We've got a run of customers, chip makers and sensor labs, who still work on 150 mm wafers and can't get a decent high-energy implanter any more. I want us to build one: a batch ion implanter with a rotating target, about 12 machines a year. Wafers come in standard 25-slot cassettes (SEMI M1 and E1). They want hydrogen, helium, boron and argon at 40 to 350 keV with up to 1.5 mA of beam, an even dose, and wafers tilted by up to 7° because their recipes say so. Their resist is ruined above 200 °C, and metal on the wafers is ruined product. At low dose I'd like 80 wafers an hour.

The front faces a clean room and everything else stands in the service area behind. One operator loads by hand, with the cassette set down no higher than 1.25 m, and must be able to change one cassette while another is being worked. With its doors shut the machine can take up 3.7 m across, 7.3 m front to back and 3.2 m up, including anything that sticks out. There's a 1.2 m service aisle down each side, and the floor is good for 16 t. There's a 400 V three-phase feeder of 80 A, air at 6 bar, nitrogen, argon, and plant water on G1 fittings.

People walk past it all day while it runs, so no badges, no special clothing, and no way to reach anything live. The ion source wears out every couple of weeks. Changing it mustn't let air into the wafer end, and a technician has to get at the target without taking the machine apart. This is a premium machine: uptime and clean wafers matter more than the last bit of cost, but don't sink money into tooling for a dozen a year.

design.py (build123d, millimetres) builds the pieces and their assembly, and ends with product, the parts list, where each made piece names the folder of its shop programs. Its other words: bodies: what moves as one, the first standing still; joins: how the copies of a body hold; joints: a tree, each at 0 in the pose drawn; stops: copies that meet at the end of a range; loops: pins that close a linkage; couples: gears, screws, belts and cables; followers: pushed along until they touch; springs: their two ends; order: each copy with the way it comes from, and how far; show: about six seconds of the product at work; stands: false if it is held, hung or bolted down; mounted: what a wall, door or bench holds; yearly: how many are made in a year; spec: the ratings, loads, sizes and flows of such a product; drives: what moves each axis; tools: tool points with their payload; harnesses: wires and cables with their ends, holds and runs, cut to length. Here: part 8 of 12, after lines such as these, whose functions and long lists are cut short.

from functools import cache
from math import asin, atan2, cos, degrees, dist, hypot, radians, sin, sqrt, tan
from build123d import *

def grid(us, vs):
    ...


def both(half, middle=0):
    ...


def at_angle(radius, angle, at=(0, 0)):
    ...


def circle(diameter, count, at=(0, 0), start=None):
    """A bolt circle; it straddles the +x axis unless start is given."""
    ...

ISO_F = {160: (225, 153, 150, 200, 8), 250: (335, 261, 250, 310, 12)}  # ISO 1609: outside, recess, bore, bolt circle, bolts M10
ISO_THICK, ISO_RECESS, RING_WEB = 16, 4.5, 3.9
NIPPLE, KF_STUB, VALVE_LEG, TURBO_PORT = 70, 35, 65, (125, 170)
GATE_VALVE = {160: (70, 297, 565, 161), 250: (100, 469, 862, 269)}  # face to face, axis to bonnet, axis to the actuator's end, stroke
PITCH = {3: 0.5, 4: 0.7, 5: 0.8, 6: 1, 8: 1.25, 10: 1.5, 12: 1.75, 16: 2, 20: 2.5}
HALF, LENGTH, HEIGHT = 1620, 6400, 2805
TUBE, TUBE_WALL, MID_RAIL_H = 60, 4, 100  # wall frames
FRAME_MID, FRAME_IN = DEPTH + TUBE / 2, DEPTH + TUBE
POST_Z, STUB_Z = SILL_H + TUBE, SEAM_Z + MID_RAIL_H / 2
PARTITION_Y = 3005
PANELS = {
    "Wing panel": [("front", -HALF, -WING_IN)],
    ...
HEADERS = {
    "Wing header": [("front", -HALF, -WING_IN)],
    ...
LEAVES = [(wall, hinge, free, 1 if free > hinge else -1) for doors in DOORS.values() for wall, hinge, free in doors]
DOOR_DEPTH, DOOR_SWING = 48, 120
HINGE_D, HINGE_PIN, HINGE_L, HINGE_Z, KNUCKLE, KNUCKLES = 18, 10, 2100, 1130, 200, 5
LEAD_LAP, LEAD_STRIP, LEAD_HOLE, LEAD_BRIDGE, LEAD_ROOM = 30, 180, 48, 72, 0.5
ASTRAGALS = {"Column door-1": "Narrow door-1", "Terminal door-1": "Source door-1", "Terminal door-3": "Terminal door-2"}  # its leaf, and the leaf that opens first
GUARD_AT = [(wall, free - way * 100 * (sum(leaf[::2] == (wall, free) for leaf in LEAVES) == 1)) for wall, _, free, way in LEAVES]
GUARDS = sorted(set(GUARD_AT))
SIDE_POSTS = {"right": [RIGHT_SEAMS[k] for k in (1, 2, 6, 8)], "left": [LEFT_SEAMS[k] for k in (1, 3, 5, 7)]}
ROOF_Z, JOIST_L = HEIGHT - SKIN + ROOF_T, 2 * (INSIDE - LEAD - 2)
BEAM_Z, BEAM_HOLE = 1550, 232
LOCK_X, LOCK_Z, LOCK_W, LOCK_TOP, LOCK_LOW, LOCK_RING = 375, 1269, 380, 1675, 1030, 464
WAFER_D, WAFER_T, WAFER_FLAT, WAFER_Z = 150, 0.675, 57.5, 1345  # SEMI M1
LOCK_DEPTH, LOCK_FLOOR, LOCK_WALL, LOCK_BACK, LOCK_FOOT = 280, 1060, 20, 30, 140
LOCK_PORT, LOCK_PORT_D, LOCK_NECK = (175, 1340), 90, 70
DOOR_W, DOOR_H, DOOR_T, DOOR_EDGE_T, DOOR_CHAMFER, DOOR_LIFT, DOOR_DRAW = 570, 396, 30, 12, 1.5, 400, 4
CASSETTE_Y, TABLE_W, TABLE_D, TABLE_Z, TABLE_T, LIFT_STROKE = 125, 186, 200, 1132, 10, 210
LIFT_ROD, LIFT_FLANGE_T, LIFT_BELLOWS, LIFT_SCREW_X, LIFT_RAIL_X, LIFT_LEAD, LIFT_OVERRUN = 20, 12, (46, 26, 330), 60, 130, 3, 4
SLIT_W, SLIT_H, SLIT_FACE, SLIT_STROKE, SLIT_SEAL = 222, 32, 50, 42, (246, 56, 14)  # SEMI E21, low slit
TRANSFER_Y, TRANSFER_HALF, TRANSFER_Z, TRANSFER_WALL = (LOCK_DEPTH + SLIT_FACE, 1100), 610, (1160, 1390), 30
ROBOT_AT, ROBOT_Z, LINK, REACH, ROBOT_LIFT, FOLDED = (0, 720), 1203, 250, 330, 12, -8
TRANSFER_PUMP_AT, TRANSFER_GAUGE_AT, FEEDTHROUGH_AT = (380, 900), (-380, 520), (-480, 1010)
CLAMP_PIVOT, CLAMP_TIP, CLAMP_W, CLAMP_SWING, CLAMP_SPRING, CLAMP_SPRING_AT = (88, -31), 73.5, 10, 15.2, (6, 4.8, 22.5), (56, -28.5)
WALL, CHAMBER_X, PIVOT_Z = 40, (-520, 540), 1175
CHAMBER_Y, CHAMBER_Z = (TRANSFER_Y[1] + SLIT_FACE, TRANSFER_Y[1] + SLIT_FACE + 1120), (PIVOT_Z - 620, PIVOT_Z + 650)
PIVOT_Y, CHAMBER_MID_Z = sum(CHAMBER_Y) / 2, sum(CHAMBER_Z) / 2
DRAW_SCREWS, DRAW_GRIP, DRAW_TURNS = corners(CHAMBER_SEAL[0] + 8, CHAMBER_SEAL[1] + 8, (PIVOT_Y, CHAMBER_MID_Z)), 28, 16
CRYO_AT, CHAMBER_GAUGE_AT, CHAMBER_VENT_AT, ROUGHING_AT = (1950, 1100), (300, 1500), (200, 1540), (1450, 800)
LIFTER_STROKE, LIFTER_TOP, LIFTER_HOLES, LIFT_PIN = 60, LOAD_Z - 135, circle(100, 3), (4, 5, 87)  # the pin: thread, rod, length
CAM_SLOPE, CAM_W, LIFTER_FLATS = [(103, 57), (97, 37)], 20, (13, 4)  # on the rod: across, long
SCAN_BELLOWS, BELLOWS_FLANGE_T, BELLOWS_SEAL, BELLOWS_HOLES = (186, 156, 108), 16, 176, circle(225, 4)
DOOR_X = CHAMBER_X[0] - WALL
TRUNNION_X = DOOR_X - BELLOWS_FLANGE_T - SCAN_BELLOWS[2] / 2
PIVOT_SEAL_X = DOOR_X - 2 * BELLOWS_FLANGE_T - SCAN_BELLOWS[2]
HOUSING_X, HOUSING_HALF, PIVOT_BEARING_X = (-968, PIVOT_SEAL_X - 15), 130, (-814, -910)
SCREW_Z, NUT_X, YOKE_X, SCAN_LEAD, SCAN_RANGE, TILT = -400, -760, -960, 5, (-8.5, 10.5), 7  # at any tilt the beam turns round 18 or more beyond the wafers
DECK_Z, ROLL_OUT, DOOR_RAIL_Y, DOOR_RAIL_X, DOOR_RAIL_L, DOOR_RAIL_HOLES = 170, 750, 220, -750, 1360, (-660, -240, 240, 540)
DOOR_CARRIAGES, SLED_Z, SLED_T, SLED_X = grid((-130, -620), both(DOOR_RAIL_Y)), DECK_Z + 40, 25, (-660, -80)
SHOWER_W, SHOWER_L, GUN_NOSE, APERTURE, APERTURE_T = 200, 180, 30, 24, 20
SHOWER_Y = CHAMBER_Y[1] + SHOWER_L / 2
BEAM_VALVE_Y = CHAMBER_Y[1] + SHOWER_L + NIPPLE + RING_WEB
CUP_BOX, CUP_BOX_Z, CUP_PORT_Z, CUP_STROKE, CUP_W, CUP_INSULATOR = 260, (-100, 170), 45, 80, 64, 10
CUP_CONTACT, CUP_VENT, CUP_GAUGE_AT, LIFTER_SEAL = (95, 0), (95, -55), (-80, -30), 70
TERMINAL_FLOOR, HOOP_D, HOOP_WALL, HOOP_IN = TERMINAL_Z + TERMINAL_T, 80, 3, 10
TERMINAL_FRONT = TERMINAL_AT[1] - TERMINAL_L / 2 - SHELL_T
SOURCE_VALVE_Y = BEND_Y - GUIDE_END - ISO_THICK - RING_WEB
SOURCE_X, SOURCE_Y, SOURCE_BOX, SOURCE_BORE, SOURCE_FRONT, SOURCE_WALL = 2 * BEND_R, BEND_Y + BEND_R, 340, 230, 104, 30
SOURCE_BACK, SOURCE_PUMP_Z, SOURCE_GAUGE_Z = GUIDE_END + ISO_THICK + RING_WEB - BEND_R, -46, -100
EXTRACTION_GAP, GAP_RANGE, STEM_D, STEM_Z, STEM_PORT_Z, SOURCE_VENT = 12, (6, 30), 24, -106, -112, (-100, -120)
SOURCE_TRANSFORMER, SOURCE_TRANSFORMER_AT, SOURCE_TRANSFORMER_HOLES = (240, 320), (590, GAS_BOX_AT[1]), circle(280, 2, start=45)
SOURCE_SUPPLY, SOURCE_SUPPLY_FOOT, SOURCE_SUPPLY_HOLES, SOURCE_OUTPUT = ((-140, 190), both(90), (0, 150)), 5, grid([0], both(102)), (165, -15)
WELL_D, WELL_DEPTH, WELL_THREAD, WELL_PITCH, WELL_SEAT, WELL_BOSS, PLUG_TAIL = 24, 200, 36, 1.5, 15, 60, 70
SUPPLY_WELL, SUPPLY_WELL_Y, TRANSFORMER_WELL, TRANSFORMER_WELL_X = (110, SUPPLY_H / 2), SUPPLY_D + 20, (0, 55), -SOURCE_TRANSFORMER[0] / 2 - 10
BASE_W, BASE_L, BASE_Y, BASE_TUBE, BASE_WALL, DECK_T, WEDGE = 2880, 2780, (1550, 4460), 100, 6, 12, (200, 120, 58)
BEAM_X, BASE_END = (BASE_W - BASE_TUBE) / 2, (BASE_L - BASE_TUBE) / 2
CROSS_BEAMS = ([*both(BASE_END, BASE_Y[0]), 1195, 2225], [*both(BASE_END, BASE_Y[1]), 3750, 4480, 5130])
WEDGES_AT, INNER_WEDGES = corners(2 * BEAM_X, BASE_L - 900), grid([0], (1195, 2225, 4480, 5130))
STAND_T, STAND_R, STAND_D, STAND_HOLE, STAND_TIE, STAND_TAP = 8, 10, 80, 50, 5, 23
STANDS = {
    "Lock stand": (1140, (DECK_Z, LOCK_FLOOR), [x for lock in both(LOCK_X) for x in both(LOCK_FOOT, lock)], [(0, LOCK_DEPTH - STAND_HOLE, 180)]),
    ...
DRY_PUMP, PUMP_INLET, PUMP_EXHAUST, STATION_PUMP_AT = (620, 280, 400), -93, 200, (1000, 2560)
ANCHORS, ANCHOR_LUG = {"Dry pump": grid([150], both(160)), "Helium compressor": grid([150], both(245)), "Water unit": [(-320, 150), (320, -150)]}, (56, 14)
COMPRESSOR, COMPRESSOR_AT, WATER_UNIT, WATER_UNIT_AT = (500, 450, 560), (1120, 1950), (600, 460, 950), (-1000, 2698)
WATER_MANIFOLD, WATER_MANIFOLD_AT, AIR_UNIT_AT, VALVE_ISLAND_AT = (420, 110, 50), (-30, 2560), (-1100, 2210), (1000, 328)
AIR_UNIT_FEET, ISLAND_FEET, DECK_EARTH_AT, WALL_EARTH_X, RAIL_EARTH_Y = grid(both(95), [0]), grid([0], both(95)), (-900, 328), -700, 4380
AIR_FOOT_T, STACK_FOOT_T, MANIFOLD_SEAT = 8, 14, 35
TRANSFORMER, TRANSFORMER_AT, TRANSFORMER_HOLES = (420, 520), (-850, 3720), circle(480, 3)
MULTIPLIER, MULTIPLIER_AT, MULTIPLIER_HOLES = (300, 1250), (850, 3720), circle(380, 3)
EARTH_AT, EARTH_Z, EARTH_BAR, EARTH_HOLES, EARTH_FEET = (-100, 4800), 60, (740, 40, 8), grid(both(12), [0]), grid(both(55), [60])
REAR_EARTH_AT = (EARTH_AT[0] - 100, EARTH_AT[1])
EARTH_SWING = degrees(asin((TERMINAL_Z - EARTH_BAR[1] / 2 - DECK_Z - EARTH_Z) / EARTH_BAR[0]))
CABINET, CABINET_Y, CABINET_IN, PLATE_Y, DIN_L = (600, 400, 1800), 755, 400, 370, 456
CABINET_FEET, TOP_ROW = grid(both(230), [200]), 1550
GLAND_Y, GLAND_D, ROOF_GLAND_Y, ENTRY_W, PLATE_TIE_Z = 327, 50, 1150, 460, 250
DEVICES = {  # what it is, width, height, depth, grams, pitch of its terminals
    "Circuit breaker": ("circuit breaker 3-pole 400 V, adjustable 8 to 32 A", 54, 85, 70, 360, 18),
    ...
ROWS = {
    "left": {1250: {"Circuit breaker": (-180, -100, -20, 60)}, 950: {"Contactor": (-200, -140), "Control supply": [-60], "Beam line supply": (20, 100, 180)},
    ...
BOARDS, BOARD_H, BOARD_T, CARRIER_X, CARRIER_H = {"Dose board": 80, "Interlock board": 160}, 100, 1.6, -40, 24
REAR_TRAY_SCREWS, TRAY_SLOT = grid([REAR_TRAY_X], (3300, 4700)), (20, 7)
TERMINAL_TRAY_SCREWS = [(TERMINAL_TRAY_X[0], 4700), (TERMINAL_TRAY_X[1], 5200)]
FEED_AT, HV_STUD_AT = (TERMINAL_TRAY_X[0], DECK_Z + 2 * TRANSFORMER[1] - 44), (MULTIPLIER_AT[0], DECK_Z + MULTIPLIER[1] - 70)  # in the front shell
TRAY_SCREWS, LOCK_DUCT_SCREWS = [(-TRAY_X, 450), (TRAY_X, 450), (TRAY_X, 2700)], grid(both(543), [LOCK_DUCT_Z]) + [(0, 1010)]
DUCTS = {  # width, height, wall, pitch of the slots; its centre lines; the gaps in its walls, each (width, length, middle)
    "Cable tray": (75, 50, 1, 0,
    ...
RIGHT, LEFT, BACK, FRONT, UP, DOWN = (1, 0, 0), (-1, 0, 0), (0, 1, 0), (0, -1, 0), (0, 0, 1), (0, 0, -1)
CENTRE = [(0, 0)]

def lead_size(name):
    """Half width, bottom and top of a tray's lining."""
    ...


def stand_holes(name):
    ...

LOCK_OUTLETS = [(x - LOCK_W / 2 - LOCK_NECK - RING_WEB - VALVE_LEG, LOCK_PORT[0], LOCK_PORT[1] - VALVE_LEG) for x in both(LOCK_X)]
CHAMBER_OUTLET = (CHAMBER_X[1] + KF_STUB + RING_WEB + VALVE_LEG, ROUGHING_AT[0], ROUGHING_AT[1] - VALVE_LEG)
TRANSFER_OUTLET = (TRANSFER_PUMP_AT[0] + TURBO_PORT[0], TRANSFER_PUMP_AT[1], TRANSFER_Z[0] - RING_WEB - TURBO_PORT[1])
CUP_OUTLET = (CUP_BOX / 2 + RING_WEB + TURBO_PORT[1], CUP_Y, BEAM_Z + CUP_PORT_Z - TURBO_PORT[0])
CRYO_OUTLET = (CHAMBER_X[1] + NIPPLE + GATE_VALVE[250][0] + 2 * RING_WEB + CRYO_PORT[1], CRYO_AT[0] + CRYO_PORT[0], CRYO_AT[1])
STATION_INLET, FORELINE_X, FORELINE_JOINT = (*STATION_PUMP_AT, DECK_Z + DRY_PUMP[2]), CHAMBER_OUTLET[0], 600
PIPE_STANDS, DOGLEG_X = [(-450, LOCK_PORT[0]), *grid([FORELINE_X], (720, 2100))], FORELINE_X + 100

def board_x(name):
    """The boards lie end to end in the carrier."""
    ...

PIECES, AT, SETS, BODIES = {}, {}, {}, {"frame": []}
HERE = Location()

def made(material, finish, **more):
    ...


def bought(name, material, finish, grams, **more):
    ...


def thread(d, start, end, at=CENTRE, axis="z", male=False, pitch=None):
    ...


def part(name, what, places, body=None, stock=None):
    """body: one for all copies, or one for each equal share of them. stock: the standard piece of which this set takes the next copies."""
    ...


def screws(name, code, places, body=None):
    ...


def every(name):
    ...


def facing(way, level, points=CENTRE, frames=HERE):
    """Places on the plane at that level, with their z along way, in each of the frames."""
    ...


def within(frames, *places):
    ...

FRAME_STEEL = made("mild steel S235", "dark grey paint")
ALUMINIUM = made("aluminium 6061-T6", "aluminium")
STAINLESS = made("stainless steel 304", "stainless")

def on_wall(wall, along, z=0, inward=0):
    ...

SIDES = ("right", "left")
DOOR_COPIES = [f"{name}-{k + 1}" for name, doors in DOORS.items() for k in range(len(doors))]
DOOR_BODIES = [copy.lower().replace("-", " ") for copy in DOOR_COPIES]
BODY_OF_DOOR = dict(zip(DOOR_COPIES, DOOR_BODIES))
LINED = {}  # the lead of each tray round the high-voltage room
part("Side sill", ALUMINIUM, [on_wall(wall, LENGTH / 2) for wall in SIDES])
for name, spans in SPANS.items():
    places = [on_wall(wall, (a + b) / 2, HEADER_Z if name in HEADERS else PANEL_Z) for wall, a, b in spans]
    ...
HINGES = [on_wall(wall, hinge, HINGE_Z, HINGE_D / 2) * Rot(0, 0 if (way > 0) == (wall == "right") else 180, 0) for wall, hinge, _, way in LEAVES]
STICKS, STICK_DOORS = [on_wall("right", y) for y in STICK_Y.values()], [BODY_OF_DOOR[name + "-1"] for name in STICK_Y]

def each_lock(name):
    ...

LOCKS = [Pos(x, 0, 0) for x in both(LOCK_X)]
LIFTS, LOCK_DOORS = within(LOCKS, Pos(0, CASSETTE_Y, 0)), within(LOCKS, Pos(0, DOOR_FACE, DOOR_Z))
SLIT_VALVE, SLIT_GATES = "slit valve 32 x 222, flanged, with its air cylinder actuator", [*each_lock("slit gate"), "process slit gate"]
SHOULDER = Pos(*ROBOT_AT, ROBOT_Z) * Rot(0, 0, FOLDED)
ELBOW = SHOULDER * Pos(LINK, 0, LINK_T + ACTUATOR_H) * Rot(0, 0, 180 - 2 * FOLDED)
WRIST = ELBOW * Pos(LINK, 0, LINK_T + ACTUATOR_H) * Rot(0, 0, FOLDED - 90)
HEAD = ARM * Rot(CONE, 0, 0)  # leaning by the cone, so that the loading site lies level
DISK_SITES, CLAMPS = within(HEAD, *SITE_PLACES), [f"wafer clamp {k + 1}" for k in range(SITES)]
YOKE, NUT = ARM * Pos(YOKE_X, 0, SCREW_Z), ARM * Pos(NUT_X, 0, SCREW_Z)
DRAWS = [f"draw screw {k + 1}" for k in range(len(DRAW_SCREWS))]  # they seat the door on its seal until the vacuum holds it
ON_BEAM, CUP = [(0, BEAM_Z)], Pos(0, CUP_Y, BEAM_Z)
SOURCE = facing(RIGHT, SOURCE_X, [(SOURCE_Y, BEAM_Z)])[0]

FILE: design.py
part("Source transformer", bought("isolation transformer 3 kVA, three-phase 400 V, cast resin, 100 kV DC, with a cable well", "steel, copper and epoxy", "#7b3f26 plastic", 46000,
     threads=thread(8, SOURCE_TRANSFORMER[1], SOURCE_TRANSFORMER[1] - 20, SOURCE_SUPPLY_HOLES)
     + thread(WELL_THREAD, TRANSFORMER_WELL_X, TRANSFORMER_WELL_X + WELL_SEAT + 3, [TRANSFORMER_WELL], "x", pitch=WELL_PITCH)), Pos(*SOURCE_TRANSFORMER_AT, TERMINAL_FLOOR))
screws("Source transformer screw", "ISO4762 M12x25", facing(UP, STACK_FOOT_T, SOURCE_TRANSFORMER_HOLES, AT["Source transformer"]))
part("Source supply", bought("ion source power supply 2.4 kW with fibre link: filament 170 A, bias 350 V, arc 70 V, 24 V 4 A", "aluminium and copper", "aluminium", 12000),
     within(AT["Source transformer"], Pos(0, 0, SOURCE_TRANSFORMER[1])))
screws("Source supply screw", "ISO4762 M8x20", facing(UP, SOURCE_SUPPLY_FOOT, SOURCE_SUPPLY_HOLES, AT["Source supply"]))
part("Extraction plug", bought("screened high-voltage cable plug 100 kV DC, nose 24 x 200, sleeve M36x1.5", "brass and silicone", "nickel", 380,
     threads=thread(WELL_THREAD, 0, -WELL_SEAT, male=True, pitch=WELL_PITCH)),
     facing(BACK, SUPPLY_WELL_Y, [SUPPLY_WELL], AT["Extraction supply"]) + facing(LEFT, TRANSFORMER_WELL_X, [TRANSFORMER_WELL], AT["Source transformer"]))

# ---- Bases and stands ----
BASES = [Pos(0, y, 0) for y in BASE_Y]
BASE_Z = WEDGE[2] + BASE_TUBE / 2
part("Levelling wedge", bought("levelling wedge 200 x 120 x 58, 4500 kg, anchored", "cast iron", "#2f5f9e paint", 7656, threads=thread(20, WEDGE[2], WEDGE[2] - 20)),
     facing(UP, 0, WEDGES_AT, BASES) + facing(UP, 0, INNER_WEDGES))
part("Base beam", FRAME_STEEL, facing(UP, BASE_Z, grid(both(BEAM_X), [0]), BASES))
part("Cross beam", FRAME_STEEL, facing(UP, BASE_Z, grid([0], CROSS_BEAMS[0] + CROSS_BEAMS[1])))
part("Front deck", FRAME_STEEL, BASES[0] * Pos(0, 0, DECK_Z))
part("Rear deck", FRAME_STEEL, BASES[1] * Pos(0, 0, DECK_Z))
screws("Wedge bolt", "ISO4762 M20x130", facing(UP, DECK_Z, WEDGES_AT, BASES))
for name, (_, (foot, top), _, places) in STANDS.items():
    part(name, FRAME_STEEL, [Pos(x, y, foot) * Rot(0, 0, turn) for x, y, turn in places])
    screws(name + " screw", "ISO4762 M12x25", facing(DOWN, top - STAND_T, stand_holes(name)))
screws("Analyser foot screw", "ISO4762 M12x25", facing(UP, TERMINAL_FLOOR + STAND_T, stand_holes("Analyser stand")))

# ---- Vacuum. A port is a frame on a flange's face, with z outward ----
ACROSS_RING, FLIP = Pos(0, 0, RING_WEB), Rot(180, 0, 0)
CRYO_VALVE = facing(RIGHT, CHAMBER_X[1] + NIPPLE + RING_WEB, [CRYO_AT])[0]
BEAM_VALVE = facing(FRONT, BEAM_VALVE_Y + GATE_VALVE[160][0], ON_BEAM)[0]
SOURCE_VALVE = facing(FRONT, SOURCE_VALVE_Y, ON_BEAM)[0]  # it keeps the column under vacuum while the source is changed
TURBO_PORTS = facing(DOWN, TRANSFER_Z[0], [TRANSFER_PUMP_AT]) + within(facing(RIGHT, CUP_BOX / 2, [(0, CUP_PORT_Z)], CUP),
     Rot(0, 0, -90)) + within(facing(RIGHT, SOURCE_BOX / 2, [(0, SOURCE_PUMP_Z)], SOURCE), Rot(0, 0, 180))
ISO_PORTS = {
    250: {"cryo valve": CRYO_VALVE * FLIP, "cryopump": CRYO_VALVE * Pos(0, 0, GATE_VALVE[250][0])},
    160: {"transfer pump": TURBO_PORTS[0], "beam pump": TURBO_PORTS[1], "source pump": TURBO_PORTS[2], "source": SOURCE * Pos(0, 0, SOURCE_BACK) * FLIP,
          "lens": AT["Column flange"][0] * FLIP, "cup": BEAM_VALVE * FLIP, "shower": BEAM_VALVE * Pos(0, 0, GATE_VALVE[160][0]),
          "guide": SOURCE_VALVE * FLIP, "bellows": SOURCE_VALVE * Pos(0, 0, GATE_VALVE[160][0])},
}
for size, grams in ((160, 75), (250, 130)):
    part(f"ISO{size} ring", bought(f"centring ring ISO{size} with FKM O-ring", "aluminium and FKM", "aluminium", grams), list(ISO_PORTS[size].values()))
    screws(f"ISO{size} bolt", "ISO4017 M10x30", facing(UP, RING_WEB + ISO_THICK, circle(*ISO_F[size][3:]), AT[f"ISO{size} ring"]))
part("Nipple 250", ALUMINIUM, ISO_PORTS[250]["cryo valve"] * ACROSS_RING)
part("Nipple 160", ALUMINIUM, within([ISO_PORTS[160]["shower"], ISO_PORTS[160]["cup"]], ACROSS_RING))
GATES = {"Cryo": ["cryo gate"], "Beam": ["beam gate", "source gate"]}
for name, size, place, grams in (("Cryo", 250, CRYO_VALVE, (28200, 6700)), ("Beam", 160, [BEAM_VALVE, SOURCE_VALVE], (14900, 2450))):
    rating, face, tapped = f"vacuum gate valve ISO-F{size}, with its air cylinder actuator and position switches", GATE_VALVE[size][0], circle(*ISO_F[size][3:])
    part(name + " valve", bought(rating, "stainless steel 304", "stainless", grams[0], threads=thread(10, 0, 12, tapped) + thread(10, face, face - 12, tapped)), place)
    part(name + " gate", bought(rating, "stainless steel 304", "stainless", grams[1]), place, GATES[name])
part("Cryopump", bought("cryopump ISO-F250, 3000 L/s, with its controller and roughing valve KF40", "stainless steel 304", "stainless", 21000),
     ISO_PORTS[250]["cryopump"] * ACROSS_RING)
part("Turbopump", bought("turbopump ISO-F160, 700 L/s, with its backing valve KF40, drive and power pack, 230 V 420 W", "aluminium and stainless",
     "aluminium", 14900), within(TURBO_PORTS, ACROSS_RING))
SOURCE_OUTLET = AT["Turbopump"][2] * Pos(TURBO_PORT[0], 0, TURBO_PORT[1]) * Rot(0, 90, 0)
SOURCE_INLET = Pos(SOURCE_OUTLET.position.X, SOURCE_OUTLET.position.Y, TERMINAL_FLOOR + DRY_PUMP[2])
part("Dry pump", bought("dry process pump 100 m3/h, inlet KF40, 400 V 1900 W", "steel and cast iron", "light grey paint", 97000),
     within([Pos(STATION_INLET), SOURCE_INLET], Pos(-PUMP_INLET, 0, -DRY_PUMP[2])))
part("Source foreline", bought("vacuum bellows KF40, 100 long", "stainless steel 304", "stainless", 170), SOURCE_INLET * ACROSS_RING)
GAUGE_PORTS = (facing(DOWN, TRANSFER_Z[0] - KF_STUB, [TRANSFER_GAUGE_AT]) + facing(UP, CHAMBER_Z[1] + KF_STUB, [CHAMBER_GAUGE_AT])
               + facing(LEFT, -SOURCE_BOX / 2 - KF_STUB, [(0, SOURCE_GAUGE_Z)], SOURCE) + facing(LEFT, -CUP_BOX / 2 - KF_STUB, [CUP_GAUGE_AT], CUP))
VALVE_PORTS = within(facing(LEFT, -LOCK_W / 2 - LOCK_NECK, [LOCK_PORT], LOCKS), Rot(0, 0, 90)) + within(facing(RIGHT, CHAMBER_X[1] + KF_STUB, [ROUGHING_AT]),
     Rot(0, 0, -90))
GUN_PORTS = facing(LEFT, -SHOWER_W / 2 - KF_STUB, [(SHOWER_Y, BEAM_Z)]) + facing(RIGHT, SHOWER_W / 2 + KF_STUB, [(SHOWER_Y, BEAM_Z)])
LINE_PORTS = {"Lock foreline": Pos(LOCK_OUTLETS[0]) * FLIP * Rot(0, 0, 180), "Lock branch": Pos(LOCK_OUTLETS[1]) * FLIP * Rot(0, 0, 180),
     "Chamber branch": Pos(CHAMBER_OUTLET) * FLIP,
              "Transfer branch": Pos(TRANSFER_OUTLET) * Rot(0, 90, 0), "Main foreline": Pos(CUP_OUTLET) * FLIP, "Pump branch": Pos(STATION_INLET),
              "Cryo branch": Pos(CRYO_OUTLET) * Rot(-90, 0, 0)}
for name in LINE_PORTS:
    part(name, STAINLESS, HERE)
part("KF25 stub", ALUMINIUM, within(GAUGE_PORTS, FLIP))
part("KF40 stub", ALUMINIUM, within(VALVE_PORTS[2:] + GUN_PORTS, FLIP))
part("Foreline bellows", bought("vacuum bellows with a flange KF40 and a weld end, 100 long, offset 5", "stainless steel 304", "stainless", 160),
     within(list(LINE_PORTS.values()), ACROSS_RING))
part("Pipe stand", bought("hinged pipe clamp 44.5 on a post 230 high, stud M10", "steel", "zinc steel", 950, threads=thread(10, 0, 1 - DECK_T, male=True)),
     [Pos(x, y, DECK_Z) * Rot(0, 0, 90 * (x < 0)) for x, y in PIPE_STANDS])
for size, ports, grams in ((25, GAUGE_PORTS, (8, 55)), (40, VALVE_PORTS + GUN_PORTS + [SOURCE_INLET, SOURCE_OUTLET] + list(LINE_PORTS.values()), (14, 80))):
    part(f"KF{size} ring", bought(f"centring ring KF{size} with FKM O-ring", "stainless and FKM", "stainless", grams[0]), ports)
    part(f"KF{size} clamp", bought(f"KF clamp KF{size}, hinged, wing nut", "aluminium", "aluminium", grams[1]), within(ports, Pos(0, 0, RING_WEB / 2)))
part("Vacuum gauge", bought("cold cathode and Pirani vacuum gauge KF25, 24 V 2 W", "stainless steel 304", "stainless", 700), within(GAUGE_PORTS, ACROSS_RING))
part("Chamber vent", PIECES["Vent valve"], [Pos(*CHAMBER_VENT_AT, CHAMBER_Z[1]), CUP * Pos(*CUP_VENT, CUP_BOX_Z[1]) * Rot(0, 0, -90),
     Pos(SOURCE_X + SOURCE_VENT[1], SOURCE_Y + SOURCE_VENT[0], BEAM_Z + SOURCE_BOX / 2) * Rot(0, 0, 180)], stock="Vent valve")
part("Angle valve", bought("vacuum angle valve KF40, air to open, pilot 24 V", "aluminium", "aluminium", 1100), within(VALVE_PORTS, ACROSS_RING))
part("Plasma gun", bought("plasma flood gun KF40 with argon metering valve, 30 V 5 A", "stainless steel and graphite", "stainless", 1900), within(GUN_PORTS, ACROSS_RING))

# ---- Services ----
part("Helium compressor", bought("helium compressor, water cooled, 400 V 5 kW", "steel", "light grey paint", 110000), Pos(*COMPRESSOR_AT, DECK_Z))
part("Water unit", bought("deionised water cooling unit 25 kW, 30 L/min: tank, pump, plate exchanger, resin, flow switch, 400 V 1.1 kW", "stainless steel and steel",
     "light grey paint", 140000), Pos(*WATER_UNIT_AT, DECK_Z))
for name, points in ANCHORS.items():
    screws(name + " anchor", "ISO4762 M12x25", facing(UP, ANCHOR_LUG[1], points, AT[name]))
part("Water manifold", STAINLESS, Pos(*WATER_MANIFOLD_AT, DECK_Z))
screws("Water manifold screw", "ISO4762 M8x45", facing(UP, MANIFOLD_SEAT, grid(both(WATER_MANIFOLD[0] / 2 - 15), [0]), AT["Water manifold"]))
part("Air unit", bought("air service unit G1/2, filter, regulator and pressure switch, on a foot", "aluminium and plastics", "light grey plastic", 1900),
     Pos(*AIR_UNIT_AT, DECK_Z))
part("Valve island", bought("valve island, 14 solenoid valves 5/2 with twin push-in outlets, two sealed regulators with relief valves, CAN node and separate valve supply, 24 V",
     "aluminium and plastics", "light grey plastic", 1700), Pos(*VALVE_ISLAND_AT, DECK_Z))
screws("Air unit screw", "ISO7380 M6x18", facing(UP, AIR_FOOT_T, AIR_UNIT_FEET, AT["Air unit"]) + facing(UP, AIR_FOOT_T, ISLAND_FEET, AT["Valve island"]))
part("Isolation transformer", bought("isolation transformer 20 kVA, three-phase 400 V, cast resin, 175 kV DC", "steel, copper and epoxy", "#7b3f26 plastic", 290000,
     threads=thread(12, TRANSFORMER[1], TRANSFORMER[1] - 18, TRANSFORMER_HOLES)), [Pos(*TRANSFORMER_AT, DECK_Z + k * TRANSFORMER[1]) for k in range(2)])
part("Multiplier", bought("high-voltage multiplier stack 320 kV 5 mA with its driver and a -4 kV suppressor supply, 400 V", "epoxy and aluminium", "aluminium", 150000), Pos(*MULTIPLIER_AT, DECK_Z))
screws("Stack screw", "ISO4762 M12x25", facing(UP, STACK_FOOT_T, TRANSFORMER_HOLES, AT["Isolation transformer"]) + facing(UP, STACK_FOOT_T, MULTIPLIER_HOLES, AT["Multiplier"]))
EARTH_DRIVE, EARTH_PIVOT = "rotary air actuator 90 degrees, spring return, 20 N m, with switches", Pos(*EARTH_AT, DECK_Z + EARTH_Z) * Rot(0, -EARTH_SWING, 0)
part("Earthing actuator", bought(EARTH_DRIVE, "aluminium", "aluminium", 2100), Pos(*EARTH_AT, DECK_Z))
part("Earthing actuator output", bought(EARTH_DRIVE, "steel", "bright steel", 500, threads=thread(6, 0, 14, EARTH_HOLES, "y")), EARTH_PIVOT, "earthing bar")
part("Earthing bar", ALUMINIUM, EARTH_PIVOT, "earthing bar")
screws("Earthing bar screw", "ISO4762 M6x20", facing(FRONT, -EARTH_BAR[2], EARTH_HOLES, EARTH_PIVOT), "earthing bar")
screws("Earthing actuator screw", "ISO4762 M8x20", facing(UP, 10, EARTH_FEET, AT["Earthing actuator"]))

ENCLOSURE = "electrical cabinet 600 x 400 x 1800 with mounting plate, four top-hat rails and latched door"
CABINET_DOORS = ["power cabinet door", "control cabinet door"]
part("Cabinet", bought(ENCLOSURE, "steel DC01", "light grey paint", 72700), [on_wall(wall, CABINET_Y, DECK_Z, CABINET_IN) for wall in ROWS])
part("Cabinet door", bought(ENCLOSURE, "steel DC01", "light grey paint", 19000), AT["Cabinet"], CABINET_DOORS)
screws("Cabinet screw", "ISO4762 M12x25", facing(UP, 4, CABINET_FEET, AT["Cabinet"]))
for name, (rating, *_, grams, _) in DEVICES.items():
    part(name, bought(rating, "PA6-GF30 V0", "light grey plastic", grams),
         [cabinet * Pos(x, PLATE_Y, z) for cabinet, rows in zip(AT["Cabinet"], ROWS.values()) for z, row in rows.items() for x in row.get(name, [])])
part("Main breaker", bought("moulded case breaker and isolator 3-pole 80 A 400 V, rail mount, with N, PE and distribution terminals", "BMC", "dark grey plastic", 2600),
     within(AT["Cabinet"][0], Pos(0, PLATE_Y, TOP_ROW)))
part("Wiring duct", bought("slotted wiring duct 40 x 60 with cover, self-adhesive, cut to lengths", "PVC", "grey plastic", 1500),
     facing(FRONT, PLATE_Y, CENTRE, AT["Cabinet"]))
part("Board carrier", bought("rail carrier for boards 100 wide, with end plates, 246 long", "PVC", "green plastic", 210),
     AT["Cabinet"][1] * Pos(CARRIER_X, PLATE_Y, TOP_ROW))
for name in BOARDS:
    part(name, made("FR4", "green plastic"), within(facing(FRONT, -CARRIER_H, [(board_x(name), 0)], AT["Board carrier"]), Rot(0, 0, 180)))
part("Cable grommet", bought("sealing grommet M50, its cone cut to the cable", "rubber EPDM", "grey rubber", 22),
     facing(UP, CABINET[2], [(0, GLAND_Y)], AT["Cabinet"]) + [Pos(CABINET_IN + GLAND_Y - HALF, ROOF_GLAND_Y, ROOF_Z)] + facing(FRONT, TERMINAL_FRONT, [FEED_AT]))
part("Cable tray", bought("cable tray 75 x 50, with bends and tees, cut to lengths", "steel DC01", "zinc steel", 13500), Pos(0, 0, DECK_Z))
part("Rear tray", bought("cable tray 75 x 50, with a cross and a bend, cut to lengths", "steel DC01", "zinc steel", 3700), Pos(0, 0, DECK_Z))
part("Terminal tray", bought("cable tray 75 x 50, with a bend and two tees, cut to lengths", "steel DC01", "zinc steel", 4700), Pos(0, 0, TERMINAL_FLOOR))
screws("Terminal tray screw", "ISO7380 M6x10", facing(UP, TERMINAL_FLOOR + DUCTS["Terminal tray"][2], TERMINAL_TRAY_SCREWS))
part("Lock duct", bought("slotted wiring duct 80 x 40 with cover, cut to lengths", "PVC", "grey plastic", 1700),
     Plane((0, LOCK_DEPTH, 0), x_dir=LEFT, z_dir=BACK).location)
screws("Tray screw", "ISO7380 M6x10", facing(UP, DECK_Z + DUCTS["Cable tray"][2], TRAY_SCREWS + REAR_TRAY_SCREWS))
screws("Lock duct screw", "ISO7380 M6x10", facing(BACK, LOCK_DEPTH + DUCTS["Lock duct"][2], LOCK_DUCT_SCREWS))
part("Frame earth stud", PIECES["Earth stud"], [Pos(*DECK_EARTH_AT, DECK_Z), Pos(WALL_EARTH_X, FRAME_MID, POST_Z), Pos(HALF - FRAME_MID, RAIL_EARTH_Y, STUB_Z)],
     stock="Earth stud")
part("Terminal stud", PIECES["Earth stud"], facing(FRONT, TERMINAL_FRONT, [HV_STUD_AT]), stock="Earth stud")
part("Rear earth stud", PIECES["Earth stud"], Pos(*REAR_EARTH_AT, DECK_Z), stock="Earth stud")

# ---- How it holds together, moves and is put together ----
JOINS, JOINTS, STOPS, DRIVES, COUPLES, SPRINGS = [], [], [], [], [], []


def join(how, first, second):
    """Joins the copies of two pieces in equal shares."""
    a, b = (name if isinstance(name, list) else every(name) for name in (first, second))
    count = max(len(a), len(b))
    JOINS.extend([a[k * len(a) // count], b[k * len(b) // count], how] for k in range(count))

def joint(name, kind, on, at, axis, span=None, **more):
    """The joint moves the body of its own name."""
    JOINTS.append({"name": name, "type": kind, "on": on, "moves": name, "at": list(at), "axis": list(axis), **({"range": list(span)} if span else {}), **more})


def drive(name, fixed, moving, rated, peak, speed, brake=False):
    DRIVES.append({"joint": name, "by": [fixed, moving], "rated": rated, "peak": peak, "speed": speed, "brake": brake})

def place_of(copy):
    name, _, number = copy.rpartition("-")
    return AT[name][int(number) - 1]


def way_in(place, way=UP):
    return tuple(round(v, 6) + 0.0 for v in (place * Pos(way)).position - place.position)


def share(name, k, shares=2):
    copies = every(name)
    return copies[k * len(copies) // shares:(k + 1) * len(copies) // shares]


def put(what, way=UP, travel=300):
    """One step: a piece's copies, a list of copies or a group, from that way."""
    return [{"put": what if isinstance(what, list) else every(what), "from": list(way), "travel": travel}]


def fit(what, way=UP, travel=100):
    """As put, but each copy comes along a way of its own frame: a screw along its axis."""
    ways = {}
    for copy in what if isinstance(what, list) else every(what):
        ways.setdefault(way_in(place_of(copy), way), []).append(copy)
    return [step for own, copies in ways.items() for step in put(copies, own, travel)]


def fasten(*names):
    steps = []
    for what in names:
        copies = what if isinstance(what, list) else every(what)
        steps += fit(copies, UP, int(PIECES[copies[0].rpartition("-")[0]]["bought"].rpartition("x")[2]) + 1)
    return steps


def one_by_one(what):
    """Screws each of which finds its own way out."""
    return fasten(*[[copy] for copy in (what if isinstance(what, list) else every(what))])


def lead_in(what, *moves):
    """A way in of several straight moves, from its place outward."""
    return [{"put": what if isinstance(what, list) else every(what), "path": [list(move) for move in moves]}]


def round_tube(what, out=100):
    """A ring of screws: each is drawn back, then taken away from the ring's middle."""
    copies = what if isinstance(what, list) else every(what)
    middle = sum((place_of(copy).position for copy in copies), Vector()) / len(copies)
    return [step for copy in copies for back in fasten([copy])
            for step in lead_in([copy], Vector(back["from"]) * back["travel"], (place_of(copy).position - middle).normalized() * out)]


def unit(k, *names):
    return [every(name)[k] for name in names]


def group(name, steps, way=UP, travel=300):
    return [{"group": name, "steps": steps}, *put(["@" + name], way, travel)]


# ---- Enclosure ----
def wall_frame(rails, posts, stubs):
    """A flat ladder of tube, MIG welded."""
    for members, rail in ((posts, rails[0]), (posts, rails[1]), (stubs, rails[1]), (stubs, rails[2])):
        join("weld", members, rail)
    return put(rails[0]) + put(posts) + put(rails[1]) + put(stubs) + put(rails[2])


def rails_of(wall):
    return unit(0, *[f"{wall.title()} {level} rail" for level in ("low", "mid", "top")])


def cross_frame(k):
    rails = unit(k, "Cross low rail", "Cross mid rail", "Cross top rail")
    return wall_frame(rails, share("End post", k, 3), every("Header post")[6 + 2 * k:8 + 2 * k])


def on(wall, *names):
    """The copies that stand nearest to that wall."""
    gaps = lambda at: {"front": at.Y, "right": HALF - at.X, "rear": LENGTH - at.Y, "left": HALF + at.X}
    return [copy for name in names for copy in every(name) for gap in [gaps(place_of(copy).position)] if min(gap, key=gap.get) == wall]


def hang(copy):
    if copy not in LINED:
        return fit([copy], FRONT)
    return group(copy.lower().replace("-", " ") + " lined", put(copy) + fit([LINED[copy]], BACK), way_in(place_of(copy), FRONT))


def clad(wall, sill):
    """A wall's frame takes its sill, doors, panels and headers before it is raised. A tray whose lead laps is hung before its neighbour."""
    trays = on(wall, *PANELS) + sorted(on(wall, *HEADERS), key=lambda copy: (on_wall(wall, 0).inverse() * place_of(copy)).position.X)
    leaves = sorted((k for k, leaf in enumerate(LEAVES) if leaf[0] == wall), key=lambda k: sum(LEAVES[k][1:3]), reverse=wall == "left")
    return (put(sill, DOWN) + fasten(on(wall, "Sill screw")) + [step for k in leaves for step in door_steps(k)]
            + [step for copy in trays for step in hang(copy)] + fit(on(wall, "Panel screw"), UP, TUBE + 20) + fasten(on(wall, "Header screw")))


def side_wall(k):
    wall = SIDES[k]
    stubs = every("Header post")[3 * k:3 * k + 3] + every("Header post")[12 + 4 * k:16 + 4 * k]
    steps = wall_frame(rails_of(wall), every("Wall post")[4 * k:4 * k + 4] + share("Corner post", k), stubs)
    join("glue", share("Side rail lead", k), rails_of(wall))
    join("glue", share("Post lead", k), share("Wall post", k)[2:])
    return (steps + clad(wall, f"Side sill-{k + 1}") + fit(on(wall, "Guard lock"), BACK) + fasten(on(wall, "Guard lock screw"))
            + fit(share("Side rail lead", k), BACK) + fit(share("Post lead", k), BACK) + fit(share("Jamb lead", k), RIGHT))


def under_bridge(contacts, way):
    return lead_in(contacts, (-15, 0, 0), (0, way * 150, 0), (-200, 0, 0))


def door_steps(k):
    door, (wall, hinge, _, way) = DOOR_COPIES[k], LEAVES[k]
    out = 1 if wall == "right" else -1
    first = {"after": {BODY_OF_DOOR[ASTRAGALS[door]]: 90}} if door in ASTRAGALS else {}
    joint(DOOR_BODIES[k], "hinge", "frame", HINGES[k].position, (0, 0, -way * out), (0, DOOR_SWING), holds_by="hand", **first)
    STOPS.append({"joint": DOOR_BODIES[k], "at": 0, "between": [f"Door striker-{k + 1}", f"Guard lock-{GUARDS.index(GUARD_AT[k]) + 1}"]})
    sockets, pins = share("Hinge socket half", k, len(LEAVES)), share("Hinge pin half", k, len(LEAVES))
    post = f"Corner post-{2 + 3 * SIDES.index(wall)}" if hinge == PARTITION_Y else f"Wall post-{4 * SIDES.index(wall) + SIDE_POSTS[wall].index(hinge) + 1}"
    join("weld", sockets + [f"Door striker-{k + 1}"], door)
    join("weld", pins, post)
    steps = put(door) + put(sockets + pins, (0, -way, 0)) + put(f"Door striker-{k + 1}", DOWN, 60)
    if door in ASTRAGALS:  # stitch welded, before the leaf is coated and lined
        astragal = unit(list(ASTRAGALS).index(door), "Astragal")
        join("weld", astragal, door)
        steps += fit(astragal, FRONT)
    if door in LINED:  # the pan is tucked behind the striker, and swung in
        leaf, top = place_of(door), lead_size(door.rpartition("-")[0])[2]
        steps += [{**lead_in([LINED[door]], (0, 0, -45), way_in(leaf, (0, 300, 0)))[0],
                   "turn": {"at": list((leaf * Pos(0, DOOR_DEPTH, top)).position), "axis": list(way_in(leaf, RIGHT)), "angle": 2}}]
    if DOOR_BODIES[k] in STICK_DOORS:
        n = STICK_DOORS.index(DOOR_BODIES[k])
        steps += (put([every(name)[n] for name in ("Stick hanger", "Stick clip", "Earth stud")], RIGHT) + fasten(share("Hanger screw", n))
                  + lead_in(share("Earth nut", n), (-10, 0, 0), (0, 0, 100), (-100, 0, 0))
                  + [{"group": f"earthing stick {n + 1}", "steps": put(share("Stick handle", n)) + put(share("Stick hook", n))}]
                  + lead_in(f"@earthing stick {n + 1}", (0, 0, 300)) + put(share("Key lock", n), RIGHT) + under_bridge(share("Key lock contacts", n), -way))
    name = DOOR_BODIES[k] + " leaf"
    return [{"group": name, "steps": steps}] + lead_in(["@" + name], *[(0, way * HINGE_PIN, 0)] * (way == out), (300 * out, 0, 0))


for copy, lining in LINED.items():
    join("glue", lining, copy)
for lining, sheet in (("Roof lead", "Rear roof"), ("Exhaust roof lead", "Exhaust roof"), ("Partition lead", "Partition"), ("Console pocket", "Console panel"),
     ("Rear rail lead", unit(2, "Cross low rail", "Cross mid rail", "Cross top rail")), ("Jamb lead", every("Corner post")[1::3]),
     ("Stick hook", "Stick handle"), ("Exhaust collar", ["Vent roof-1", "Exhaust roof-1"])):
    join("glue", lining, sheet)
join("weld", "Roof joist", ["Vent roof-1", "Exhaust roof-1", "Exhaust roof-1"])
join("clamp", "Stick clip", "Stick handle")

ENCLOSURE_STEPS = (
    group("right wall", side_wall(0) + put("Earth stud-5", UP, 40) + put(["Warning lamp arm-1", "Warning lamp lens-1"], RIGHT)
    + lead_in("Lamp nut-2", (-15, 0, 0), (0, -200, -200), (-200, 0, 0))
          + put(["Reset button-1", "Emergency stop collar-1", "Emergency stop button-1", "Key switch-1"], RIGHT) + under_bridge("Button contacts", 1), RIGHT)
    + group("left wall", side_wall(1) + fit("Utility bulkhead") + fit("Gas bulkhead") + fit("Bulkhead nut"), LEFT)
    + group("rear wall", cross_frame(2) + clad("rear", "End sill-2") + fit("Rear rail lead", BACK), BACK)
    + group("front wall", cross_frame(0) + put("Earth stud-4") + clad("front", "End sill-1")
            + group("centre frame", put("Centre post-1") + put("Centre rail", RIGHT) + put("Centre post-2", RIGHT) + put("Centre mullion", FRONT), FRONT)
            + put("Blue strip", FRONT) + put("Header strip", FRONT) + fit("Strip screw", UP, TUBE + 20)
            + lead_in("Console pocket", (0, 3, 0), (-100, 0, 0), (0, 200, 0)) + put("Shelf", FRONT) + put(["Monitor-1", "Monitor screen-1"], FRONT)
            + fasten("Monitor screw")
            + one_by_one("Shelf screw")
            + put(["Tower arm-1", "Tower red lens-1", "Tower green lens-1", "Tower amber lens-1"], FRONT) + fit("Lamp nut-1"), FRONT)
    + [step for k, post in enumerate(AT["Corner post"]) for step in lead_in(share("Frame screw", k, 6), way_in(post, (0, LEAD_STRIP + 30, 0)), (0, -100 if k % 3 == 2 else 100, 0))]
    + put("Lower centre panel", FRONT) + put("Upper centre panel", FRONT) + fasten("Centre panel screw")
    + fit("Cabinet door", FRONT) + group("vent roof on its joist", put("Vent roof") + put("Roof joist-1", DOWN)) + put("Front roof"))
for post in every("Centre post"):
    join("weld", "Centre rail", post)
join("weld", "Centre mullion", every("Centre rail")[1:])
join("weld", every("Centre rail")[::2], unit(0, "Cross low rail", "Cross mid rail"))
for sheet, lining in zip(every("Exhaust roof") + every("Rear roof"), every("Exhaust roof lead") + every("Roof lead")):
    joists = put(every("Roof joist")[1:], DOWN) if sheet == "Exhaust roof-1" else []
    ENCLOSURE_STEPS += group(sheet.lower().replace("-", " ") + " lined", put(sheet) + joists + put(lining, DOWN))
ENCLOSURE_STEPS += fasten("Roof screw") + put("Exhaust collar")
PARTITION_FRAME_STEPS = group("partition frame", cross_frame(1), UP, 3000)
PARTITION_STEPS = [step for k, way in enumerate((RIGHT, LEFT)) for step in group(f"partition {k + 1} lined", put(unit(k, "Partition"))
     + put(unit(k, "Partition lead"), FRONT), way, 1600)] + [step for copy in every("Partition screw") for step in put([copy], FRONT, 16)]


# ---- Load locks and transfer chamber ----
def lock_steps(k):
    own = lambda name: share(name, k)
    door, clamp, lift, spindle = (each_lock(name)[k] for name in ("lock door", "door clamp", "cassette lift", "lift spindle"))
    joint(door, "slide", "frame", LOCK_DOORS[k].position, UP, (0, DOOR_LIFT))
    joint(clamp, "slide", door, LOCK_DOORS[k].position, BACK, (0, DOOR_DRAW), after={door: DOOR_LIFT})
    joint(lift, "slide", "frame", AT["Lift carriage"][k].position, UP, (0, LIFT_STROKE))
    joint(spindle, "hinge", "frame", AT["Lift motor"][k].position, UP)
    COUPLES.append({"follows": spindle, "drive": lift, "ratio": -360 / LIFT_LEAD, "between": unit(k, "Lift spindle", "Lift nut"), "unit": True})
    drive(door, own("Door cylinder")[0], own("Door slider")[0], 245, 245, 150, brake=True)  # at 2.5 bar, less its weight, it meets a hand with 73 N
    drive(clamp, own("Door clamp")[0], own("Door clamp piston")[0], 750, 750, 20)  # only once both upper reed switches are made
    drive(lift, *unit(k, "Lift motor", "Lift spindle"), 700, 1300, 25)  # the controller runs it only behind the shut door
    foot = AT["Lift bellows"][k]
    SPRINGS.append({"copy": own("Lift bellows")[0], "from": [lift, list(foot.position)], "to": ["frame", list((foot * Pos(0, 0, LIFT_BELLOWS[2])).position)]})
    steps = (put(own("Lock body")) + put(own("Lock face"), FRONT) + put(own("Lock neck"), LEFT) + fit(own("Cylinder bracket"), RIGHT)
             + put(own("Lock gauge")) + put(own("Lock seal"), FRONT) + put(own("Vent valve"))
             + group(lift + " rod", put(own("Lift rod")) + put(own("Lift bellows"), UP, 450) + put(own("Lift flange")) + put(own("Lift seal")), DOWN)
             + fasten(own("Lift flange screw"))
             + lead_in(own("Cassette table"), (0, 0, 20), (0, -400, 0)) + put(own("Table screw"), UP, 40)
             + group(lift + " drive", put(own("Lift frame")) + put(unit(k, "Lift rail", "Lift carriage"), LEFT) + fasten(own("Lift rail screw"))
             + put(own("Lift arm"), LEFT) + fasten(own("Lift carriage screw"))
                     + put(own("Lift nut"), UP, 60) + fasten(own("Lift nut screw")) + put(unit(k, "Lift motor", "Lift spindle"), DOWN, 400)
                     + fasten(own("Lift motor screw")), DOWN, 500)
             + fasten(own("Lift frame screw"), own("Lift rod screw")) + put(own("Door cylinder") + own("Door slider"), DOWN, 700)
             + fasten(own("Bracket screw")) + slit_steps(k))
    return group(each_lock("lock")[k], steps, FRONT) + fasten(share("Slit valve bolt", k, 3))


def slit_steps(k):
    return group(SLIT_GATES[k] + " valve", put(unit(k, "Slit valve", "Slit gate")) + fit(unit(k, "Slit front seal", "Slit rear seal")),
         BACK) + fasten(share("Slit valve screw", k, 3))


def lock_door_steps(k):
    own = lambda name: share(name, k)
    glazed = put(own("Lock door")) + put(own("Window seal"), FRONT) + put(own("Door window"), FRONT) + put(own("Window frame"), FRONT) + fasten(own("Window screw"))
    return put(own("Door clamp") + own("Door clamp piston"), FRONT) + fasten(own("Door clamp screw")) + group(each_lock("glazed door")[k], glazed,
         FRONT) + fasten(own("Lock door screw"))


def robot_to(x, y, heading):
    """Joint values that bring the wafer's middle to x, y with the end effector at that heading."""
    u, v = at_angle(-REACH, heading, (x - ROBOT_AT[0], y - ROBOT_AT[1]))
    spread = 90 - degrees(asin(hypot(u, v) / (2 * LINK)))
    upper = 90 + degrees(atan2(-u, v)) - spread
    return {"robot shoulder": upper - FOLDED, "robot elbow": 2 * (spread + FOLDED) - 180, "robot wrist": heading - upper - 2 * spread + 90 - FOLDED}


for other in ("Lock face", "Lock neck", "Cylinder bracket"):
    join("weld", other, "Lock body")  # TIG
join("weld", "Lift bellows", "Lift flange")
for k, gate in enumerate(SLIT_GATES):
    joint(gate, "slide", "frame", (AT["Slit valve"][k] * Pos(0, SLIT_FACE / 2, 0)).position, DOWN, (0, SLIT_STROKE))
    drive(gate, *unit(k, "Slit valve", "Slit gate"), 700, 700, 60)
joint("robot lift", "slide", "frame", SHOULDER.position, UP, (0, ROBOT_LIFT))
joint("robot shoulder", "hinge", "robot lift", SHOULDER.position, UP, (-210, 210))
joint("robot elbow", "hinge", "robot shoulder", ELBOW.position, UP, (-170, 170))
joint("robot wrist", "hinge", "robot elbow", WRIST.position, UP, (-330, 330))
joint("orienter", "hinge", "frame", AT["Orienter motor"][0].position, UP)
drive("robot lift", "Robot column-1", "Robot quill-1", 400, 800, 30, brake=True)
drive("robot shoulder", "Robot quill-1", "Robot shaft-1", 20, 40, 120)
drive("robot elbow", "Arm actuator-1", "Arm actuator output-1", 4, 9, 240)
drive("robot wrist", "Arm actuator-2", "Arm actuator output-2", 4, 9, 240)  # with a wafer on the blade, the controller keeps to 0.2 g
drive("orienter", "Orienter motor-1", "Orienter shaft-1", 0.3, 1, 360)
TRANSFER_STEPS = (
    put("Transfer chamber") + put("KF25 stub-1", DOWN) + put(unit(0, "Robot seal", "Orienter seal"), DOWN)
    + put(unit(0, "Robot column", "Robot quill", "Robot shaft"), DOWN) + put(unit(0, "Orienter motor", "Orienter shaft"), DOWN) + fasten("Robot screw", "Orienter screw")
    + put("Signal feedthrough", DOWN) + put("Orienter chuck") + fasten("Chuck screw") + put("Edge sensor") + fasten("Edge sensor screw")
    + put("Robot link-1") + fasten(share("Link screw", 0, 3)) + put(unit(0, "Arm actuator", "Arm actuator output")) + fasten(share("Actuator screw", 0))
    + put("Robot link-2") + fasten(share("Link screw", 1, 3)) + put(unit(1, "Arm actuator", "Arm actuator output")) + fasten(share("Actuator screw", 1))
    + put("Wrist plate") + fasten(share("Link screw", 2, 3)) + put("End effector") + fasten("End effector screw") + put("Wafer-1")
    + slit_steps(2) + lock_steps(0) + lock_steps(1) + put("Lid seal") + put("Transfer lid") + fasten("Lid screw"))
LOCK_DOOR_STEPS = lock_door_steps(0) + lock_door_steps(1)

# ---- End station ----
for plate in ("Chamber front", "Chamber back", "Chamber end"):
    join("weld", plate, ["Chamber floor-1", "Chamber roof-1"])  # MIG: sealed inside, and the bevels filled outside; then the mouth is faced
join("weld", "Chamber end", ["Chamber front-1", "Chamber back-1"])
for plate in ("Chamber door", "Door sled"):
    join("weld", plate, ["Front cheek-1", "Rear cheek-1"])  # the cheeks are bored in line after welding
join("weld", "Arm flange", "Scan arm")
join("weld", "Scan bellows", "Bellows flange-1")
join("weld", every("Disk cover") + every("Disk plug"), "Disk")  # TIG, tested with helium
join("glue", "Wafer pad", "Disk")
join("glue", "Spin motor stator", "Spin housing")  # heat-conducting epoxy
join("rests", "Wafer-1", "End effector")  # on its way to the disk
for inner, outer in (("Clamp pin", "Disk"), ("Scan arm", "Pivot bearing inner"),
                     ("Pivot bearing outer", "Pivot housing"),
                     ("Spin shaft", unit(0, "Upper spin bearing inner", "Lower spin bearing inner", "Spin motor rotor", "Resolver rotor")),
                     ("Lower spin bearing outer", "Spin housing"),
                     ("Trunnion pin", ["Front cradle-1", "Rear cradle-1"]), ("Trunnion pin", "Trunnion bearing inner"),
                     ("Trunnion bearing outer", ["Front cheek-1", "Rear cheek-1"]),
                     ("Gimbal pin", ["Nut block-1", "Scan yoke-1"]), ("Gimbal bush", ["Front cradle-1", "Rear cradle-1", "Front cheek-1", "Rear cheek-1"]),
                     ("Scan spindle", "Spindle support inner")):
    join("press", inner, outer)
join("clamp", "Scan coupling", ["Scan spindle-1", "Scan motor shaft-1"])
UNDONE = dict.fromkeys(DRAWS, 360 * DRAW_TURNS)
for name, copy in zip(DRAWS, every("Draw screw")):
    joint(name, "screw", "frame", place_of(copy).position, LEFT, (0, UNDONE[name]), pitch=PITCH[8], comes_out=True)
joint("chamber door", "slide", "frame", (DOOR_X, PIVOT_Y, SLED_Z), LEFT, (0, ROLL_OUT), after={"station door 3": DOOR_SWING, "station door 4": DOOR_SWING, **UNDONE},
     holds_by=["Clamp carriage-1", "Door rail-1"])
join("rests", "Door sled", every("Door carriage") + every("Clamp carriage"))
joint("scan", "hinge", "chamber door", (TRUNNION_X, PIVOT_Y, PIVOT_Z), FRONT, SCAN_RANGE, after={"pivot": 90})
joint("scan yoke", "hinge", "chamber door", YOKE.position, BACK)
joint("scan nut", "slide", "scan yoke", NUT.position, RIGHT)
joint("scan spindle", "hinge", "scan yoke", YOKE.position, RIGHT)
joint("pivot", "hinge", "scan", (sum(HOUSING_X) / 2, PIVOT_Y, PIVOT_Z), LEFT, (0, 90 + TILT))
joint("spin", "hinge", "pivot", HEAD.position, way_in(HEAD))
joint("pin lifter", "slide", "frame", AT["Lifter rod"][0].position, UP, (0, LIFTER_STROKE))
LOOPS = [{"between": ["scan nut", "scan"], "at": list(NUT.position), "axis": list(BACK)}]
FOLLOWERS = [{"joint": CLAMPS[0], "between": ["Wafer clamp-1", "Lifter head-1"], "toward": -1}]
COUPLES.append({"follows": "scan spindle", "drive": "scan nut", "ratio": -360 / SCAN_LEAD, "between": ["Scan spindle-1", "Scan nut-1"], "unit": True})
STOPS += [{"joint": "chamber door", "at": 0, "between": ["Chamber door-1", "Chamber floor-1"]},
     {"joint": "chamber door", "at": ROLL_OUT, "between": ["Door sled-1", "Door buffer-1"]}]
SPRINGS.append({"copy": "Scan bellows-1", "from": ["chamber door", [DOOR_X - BELLOWS_FLANGE_T, PIVOT_Y, PIVOT_Z]],
     "to": ["scan", [PIVOT_SEAL_X + BELLOWS_FLANGE_T, PIVOT_Y, PIVOT_Z]]})
for k, (clamp, site, spring) in enumerate(zip(CLAMPS, DISK_SITES, AT["Clamp spring"])):
    joint(clamp, "hinge", "spin", (site * Pos(0, *CLAMP_PIVOT)).position, way_in(site, LEFT), (0, CLAMP_SWING))
    SPRINGS.append({"copy": f"Clamp spring-{k + 1}", "from": [clamp, list(spring.position)], "to": ["spin", list((spring * Pos(0, 0, CLAMP_SPRING[2])).position)]})
drive("scan", "Scan motor-1", "Scan motor shaft-1", 1050, 3200, 10, brake=True)  # 2.39 N m on a lead of 5, at a lever of 400; 110 mm/s at the disk
drive("pivot", "Pivot motor-1", "Pivot motor output-1", 290, 640, 30, brake=True)
drive("spin", "Spin motor stator-1", "Spin motor rotor-1", 8.2, 24, 7200)
drive("pin lifter", "Lifter cylinder-1", "Lifter rod-1", 480, 480, 40)

SPIN_UP, SPIN_DOWN = way_in(HEAD), way_in(HEAD, DOWN)
CHAMBER_STEPS = (
    put("Chamber floor") + put(["Chamber front-1", "Chamber back-1"]) + put("Chamber end", RIGHT) + put("Chamber roof")
    + put(["Nipple 250-1", "KF40 stub-1"], RIGHT) + put("KF25 stub-2") + put("Shower housing", BACK) + put("Nipple 160-1", BACK)
    + fit(["KF40 stub-2", "KF40 stub-3"], DOWN) + put("Shower liner", BACK)
    + put("Lifter seal", DOWN) + put(unit(0, "Lifter cylinder", "Lifter rod"), DOWN, 700) + fasten("Lifter screw")
    + [{"group": "lifter pins", "steps": put("Lifter head") + put("Lift pin")}] + lead_in("@lifter pins", (0, 0, 2 * LIFTER_FLATS[1]), (-700, 0, 0))
    + fasten("Lifter head screw"))
BEAM_STOP_STEPS = (
    put("Beam stop seal", FRONT)
    + group("dose cup", put("Beam stop base") + fit("Beam stop insulator") + fit("Beam stop") + fit("Beam stop magnet") + fit("Beam stop feedthrough"), FRONT)
    + fasten("Beam stop base screw"))
HEAD_STEPS = (
    put("Spin housing") + fit("Spin motor stator", UP, 200) + fit("Spin seal ring")
    + group("spin rotor", put("Spin shaft") + put("Spin seal", SPIN_DOWN) + put(unit(0, "Upper spin bearing inner", "Upper spin bearing outer"), SPIN_DOWN)
    + put("Spin motor rotor", SPIN_DOWN), SPIN_UP)
    + fasten("Spin seal screw") + put(unit(0, "Lower spin bearing inner", "Lower spin bearing outer"), SPIN_DOWN) + put("Spin nut", SPIN_DOWN)
    + put(unit(0, "Resolver", "Resolver rotor"), SPIN_DOWN) + put(unit(0, "Water union", "Water union rotor"), SPIN_DOWN) + fasten("Resolver screw")
    + group("sealed cap", put("Spin cap") + fit("Spin cap seal"), SPIN_DOWN) + fasten("Spin cap screw"))
DISK_STEPS = put("Disk") + fit("Disk cover", DOWN) + fit("Disk plug", DOWN) + fit("Wafer pad") + fit("Clamp spring", DOWN) + fit("Wafer clamp", DOWN) + fit("Clamp pin", UP, 30)
for wafer, site in zip(every("Wafer")[1:], DISK_SITES[1:]):  # by hand, a wafer is tucked under its clamp
    DISK_STEPS += [{**lead_in([wafer], way_in(site, (0, -3, 0.15)), way_in(site, (0, 0, 50)))[0],
         "turn": {"at": list((site * Pos(0, CLAMP_TIP, WAFER_T)).position), "axis": list(way_in(site, LEFT)), "angle": 3}}]
SCAN_DRIVE_STEPS = (
    put("Scan yoke") + put(unit(0, "Spindle support", "Spindle support inner"), RIGHT) + fasten("Support screw") + put(unit(0, "Scan spindle", "Scan nut"), RIGHT)
    + put("Scan coupling", LEFT)
    + put(unit(0, "Scan motor", "Scan motor shaft"), LEFT) + fasten("Scan motor screw") + put("Nut block", RIGHT) + fasten("Scan nut screw"))


def trunnion_steps(k, way):
    """The bearing is pressed onto its pin on the bench; chilled, both slide into cheek and cradle."""
    return group(f"trunnion {k + 1}", put(unit(k, "Trunnion pin")) + put(unit(k, "Trunnion bearing inner", "Trunnion bearing outer"), -Vector(way), 100), way, 100)


CHAMBER_DOOR_STEPS = (
    put("Chamber door") + put(["Front cheek-1", "Rear cheek-1"], LEFT) + put("Door sled", DOWN) + put("Chain bracket", BACK) + fit("Limit switch") + fit(share("Gimbal bush", 1))
    + group("scan bellows set", put("Bellows flange-1") + put("Scan bellows", LEFT) + put("Bellows flange-2", LEFT) + fit("Bellows seal"), LEFT, 600)
    + round_tube("Bellows screw", 25)
    + group("pivot unit", put("Pivot housing") + put(unit(0, "Pivot bearing inner", "Pivot bearing outer"), RIGHT)
    + put(unit(1, "Pivot bearing inner", "Pivot bearing outer"), LEFT) + put("Pivot seal", RIGHT), LEFT, 600)
    + one_by_one("Pivot seal screw") + put(["Front cradle-1", "Rear cradle-1"], UP, 900) + fasten("Cradle screw") + fit(share("Gimbal bush", 0), DOWN, 30)
    + [step for k, way in enumerate((FRONT, BACK)) for step in trunnion_steps(k, way)]
    + group("scan drive", SCAN_DRIVE_STEPS, LEFT, 600) + fit("Gimbal pin", UP, 150)
    + group("arm", put("Scan arm") + put("Arm flange", RIGHT) + put("Arm seal", RIGHT), RIGHT, 600) + put("Pivot nut", LEFT)
    + group("pivot drive", put(unit(0, "Pivot motor", "Pivot motor output")) + put("Pivot hub", RIGHT) + fasten("Pivot hub screw"), LEFT) + fasten("Pivot motor screw")
    + put("Chamber door seal", RIGHT, 600) + group("spin head", HEAD_STEPS, RIGHT) + one_by_one("Arm screw") + fit("Hub seal")
    + group("target disk", DISK_STEPS, SPIN_UP) + fasten("Disk screw"))
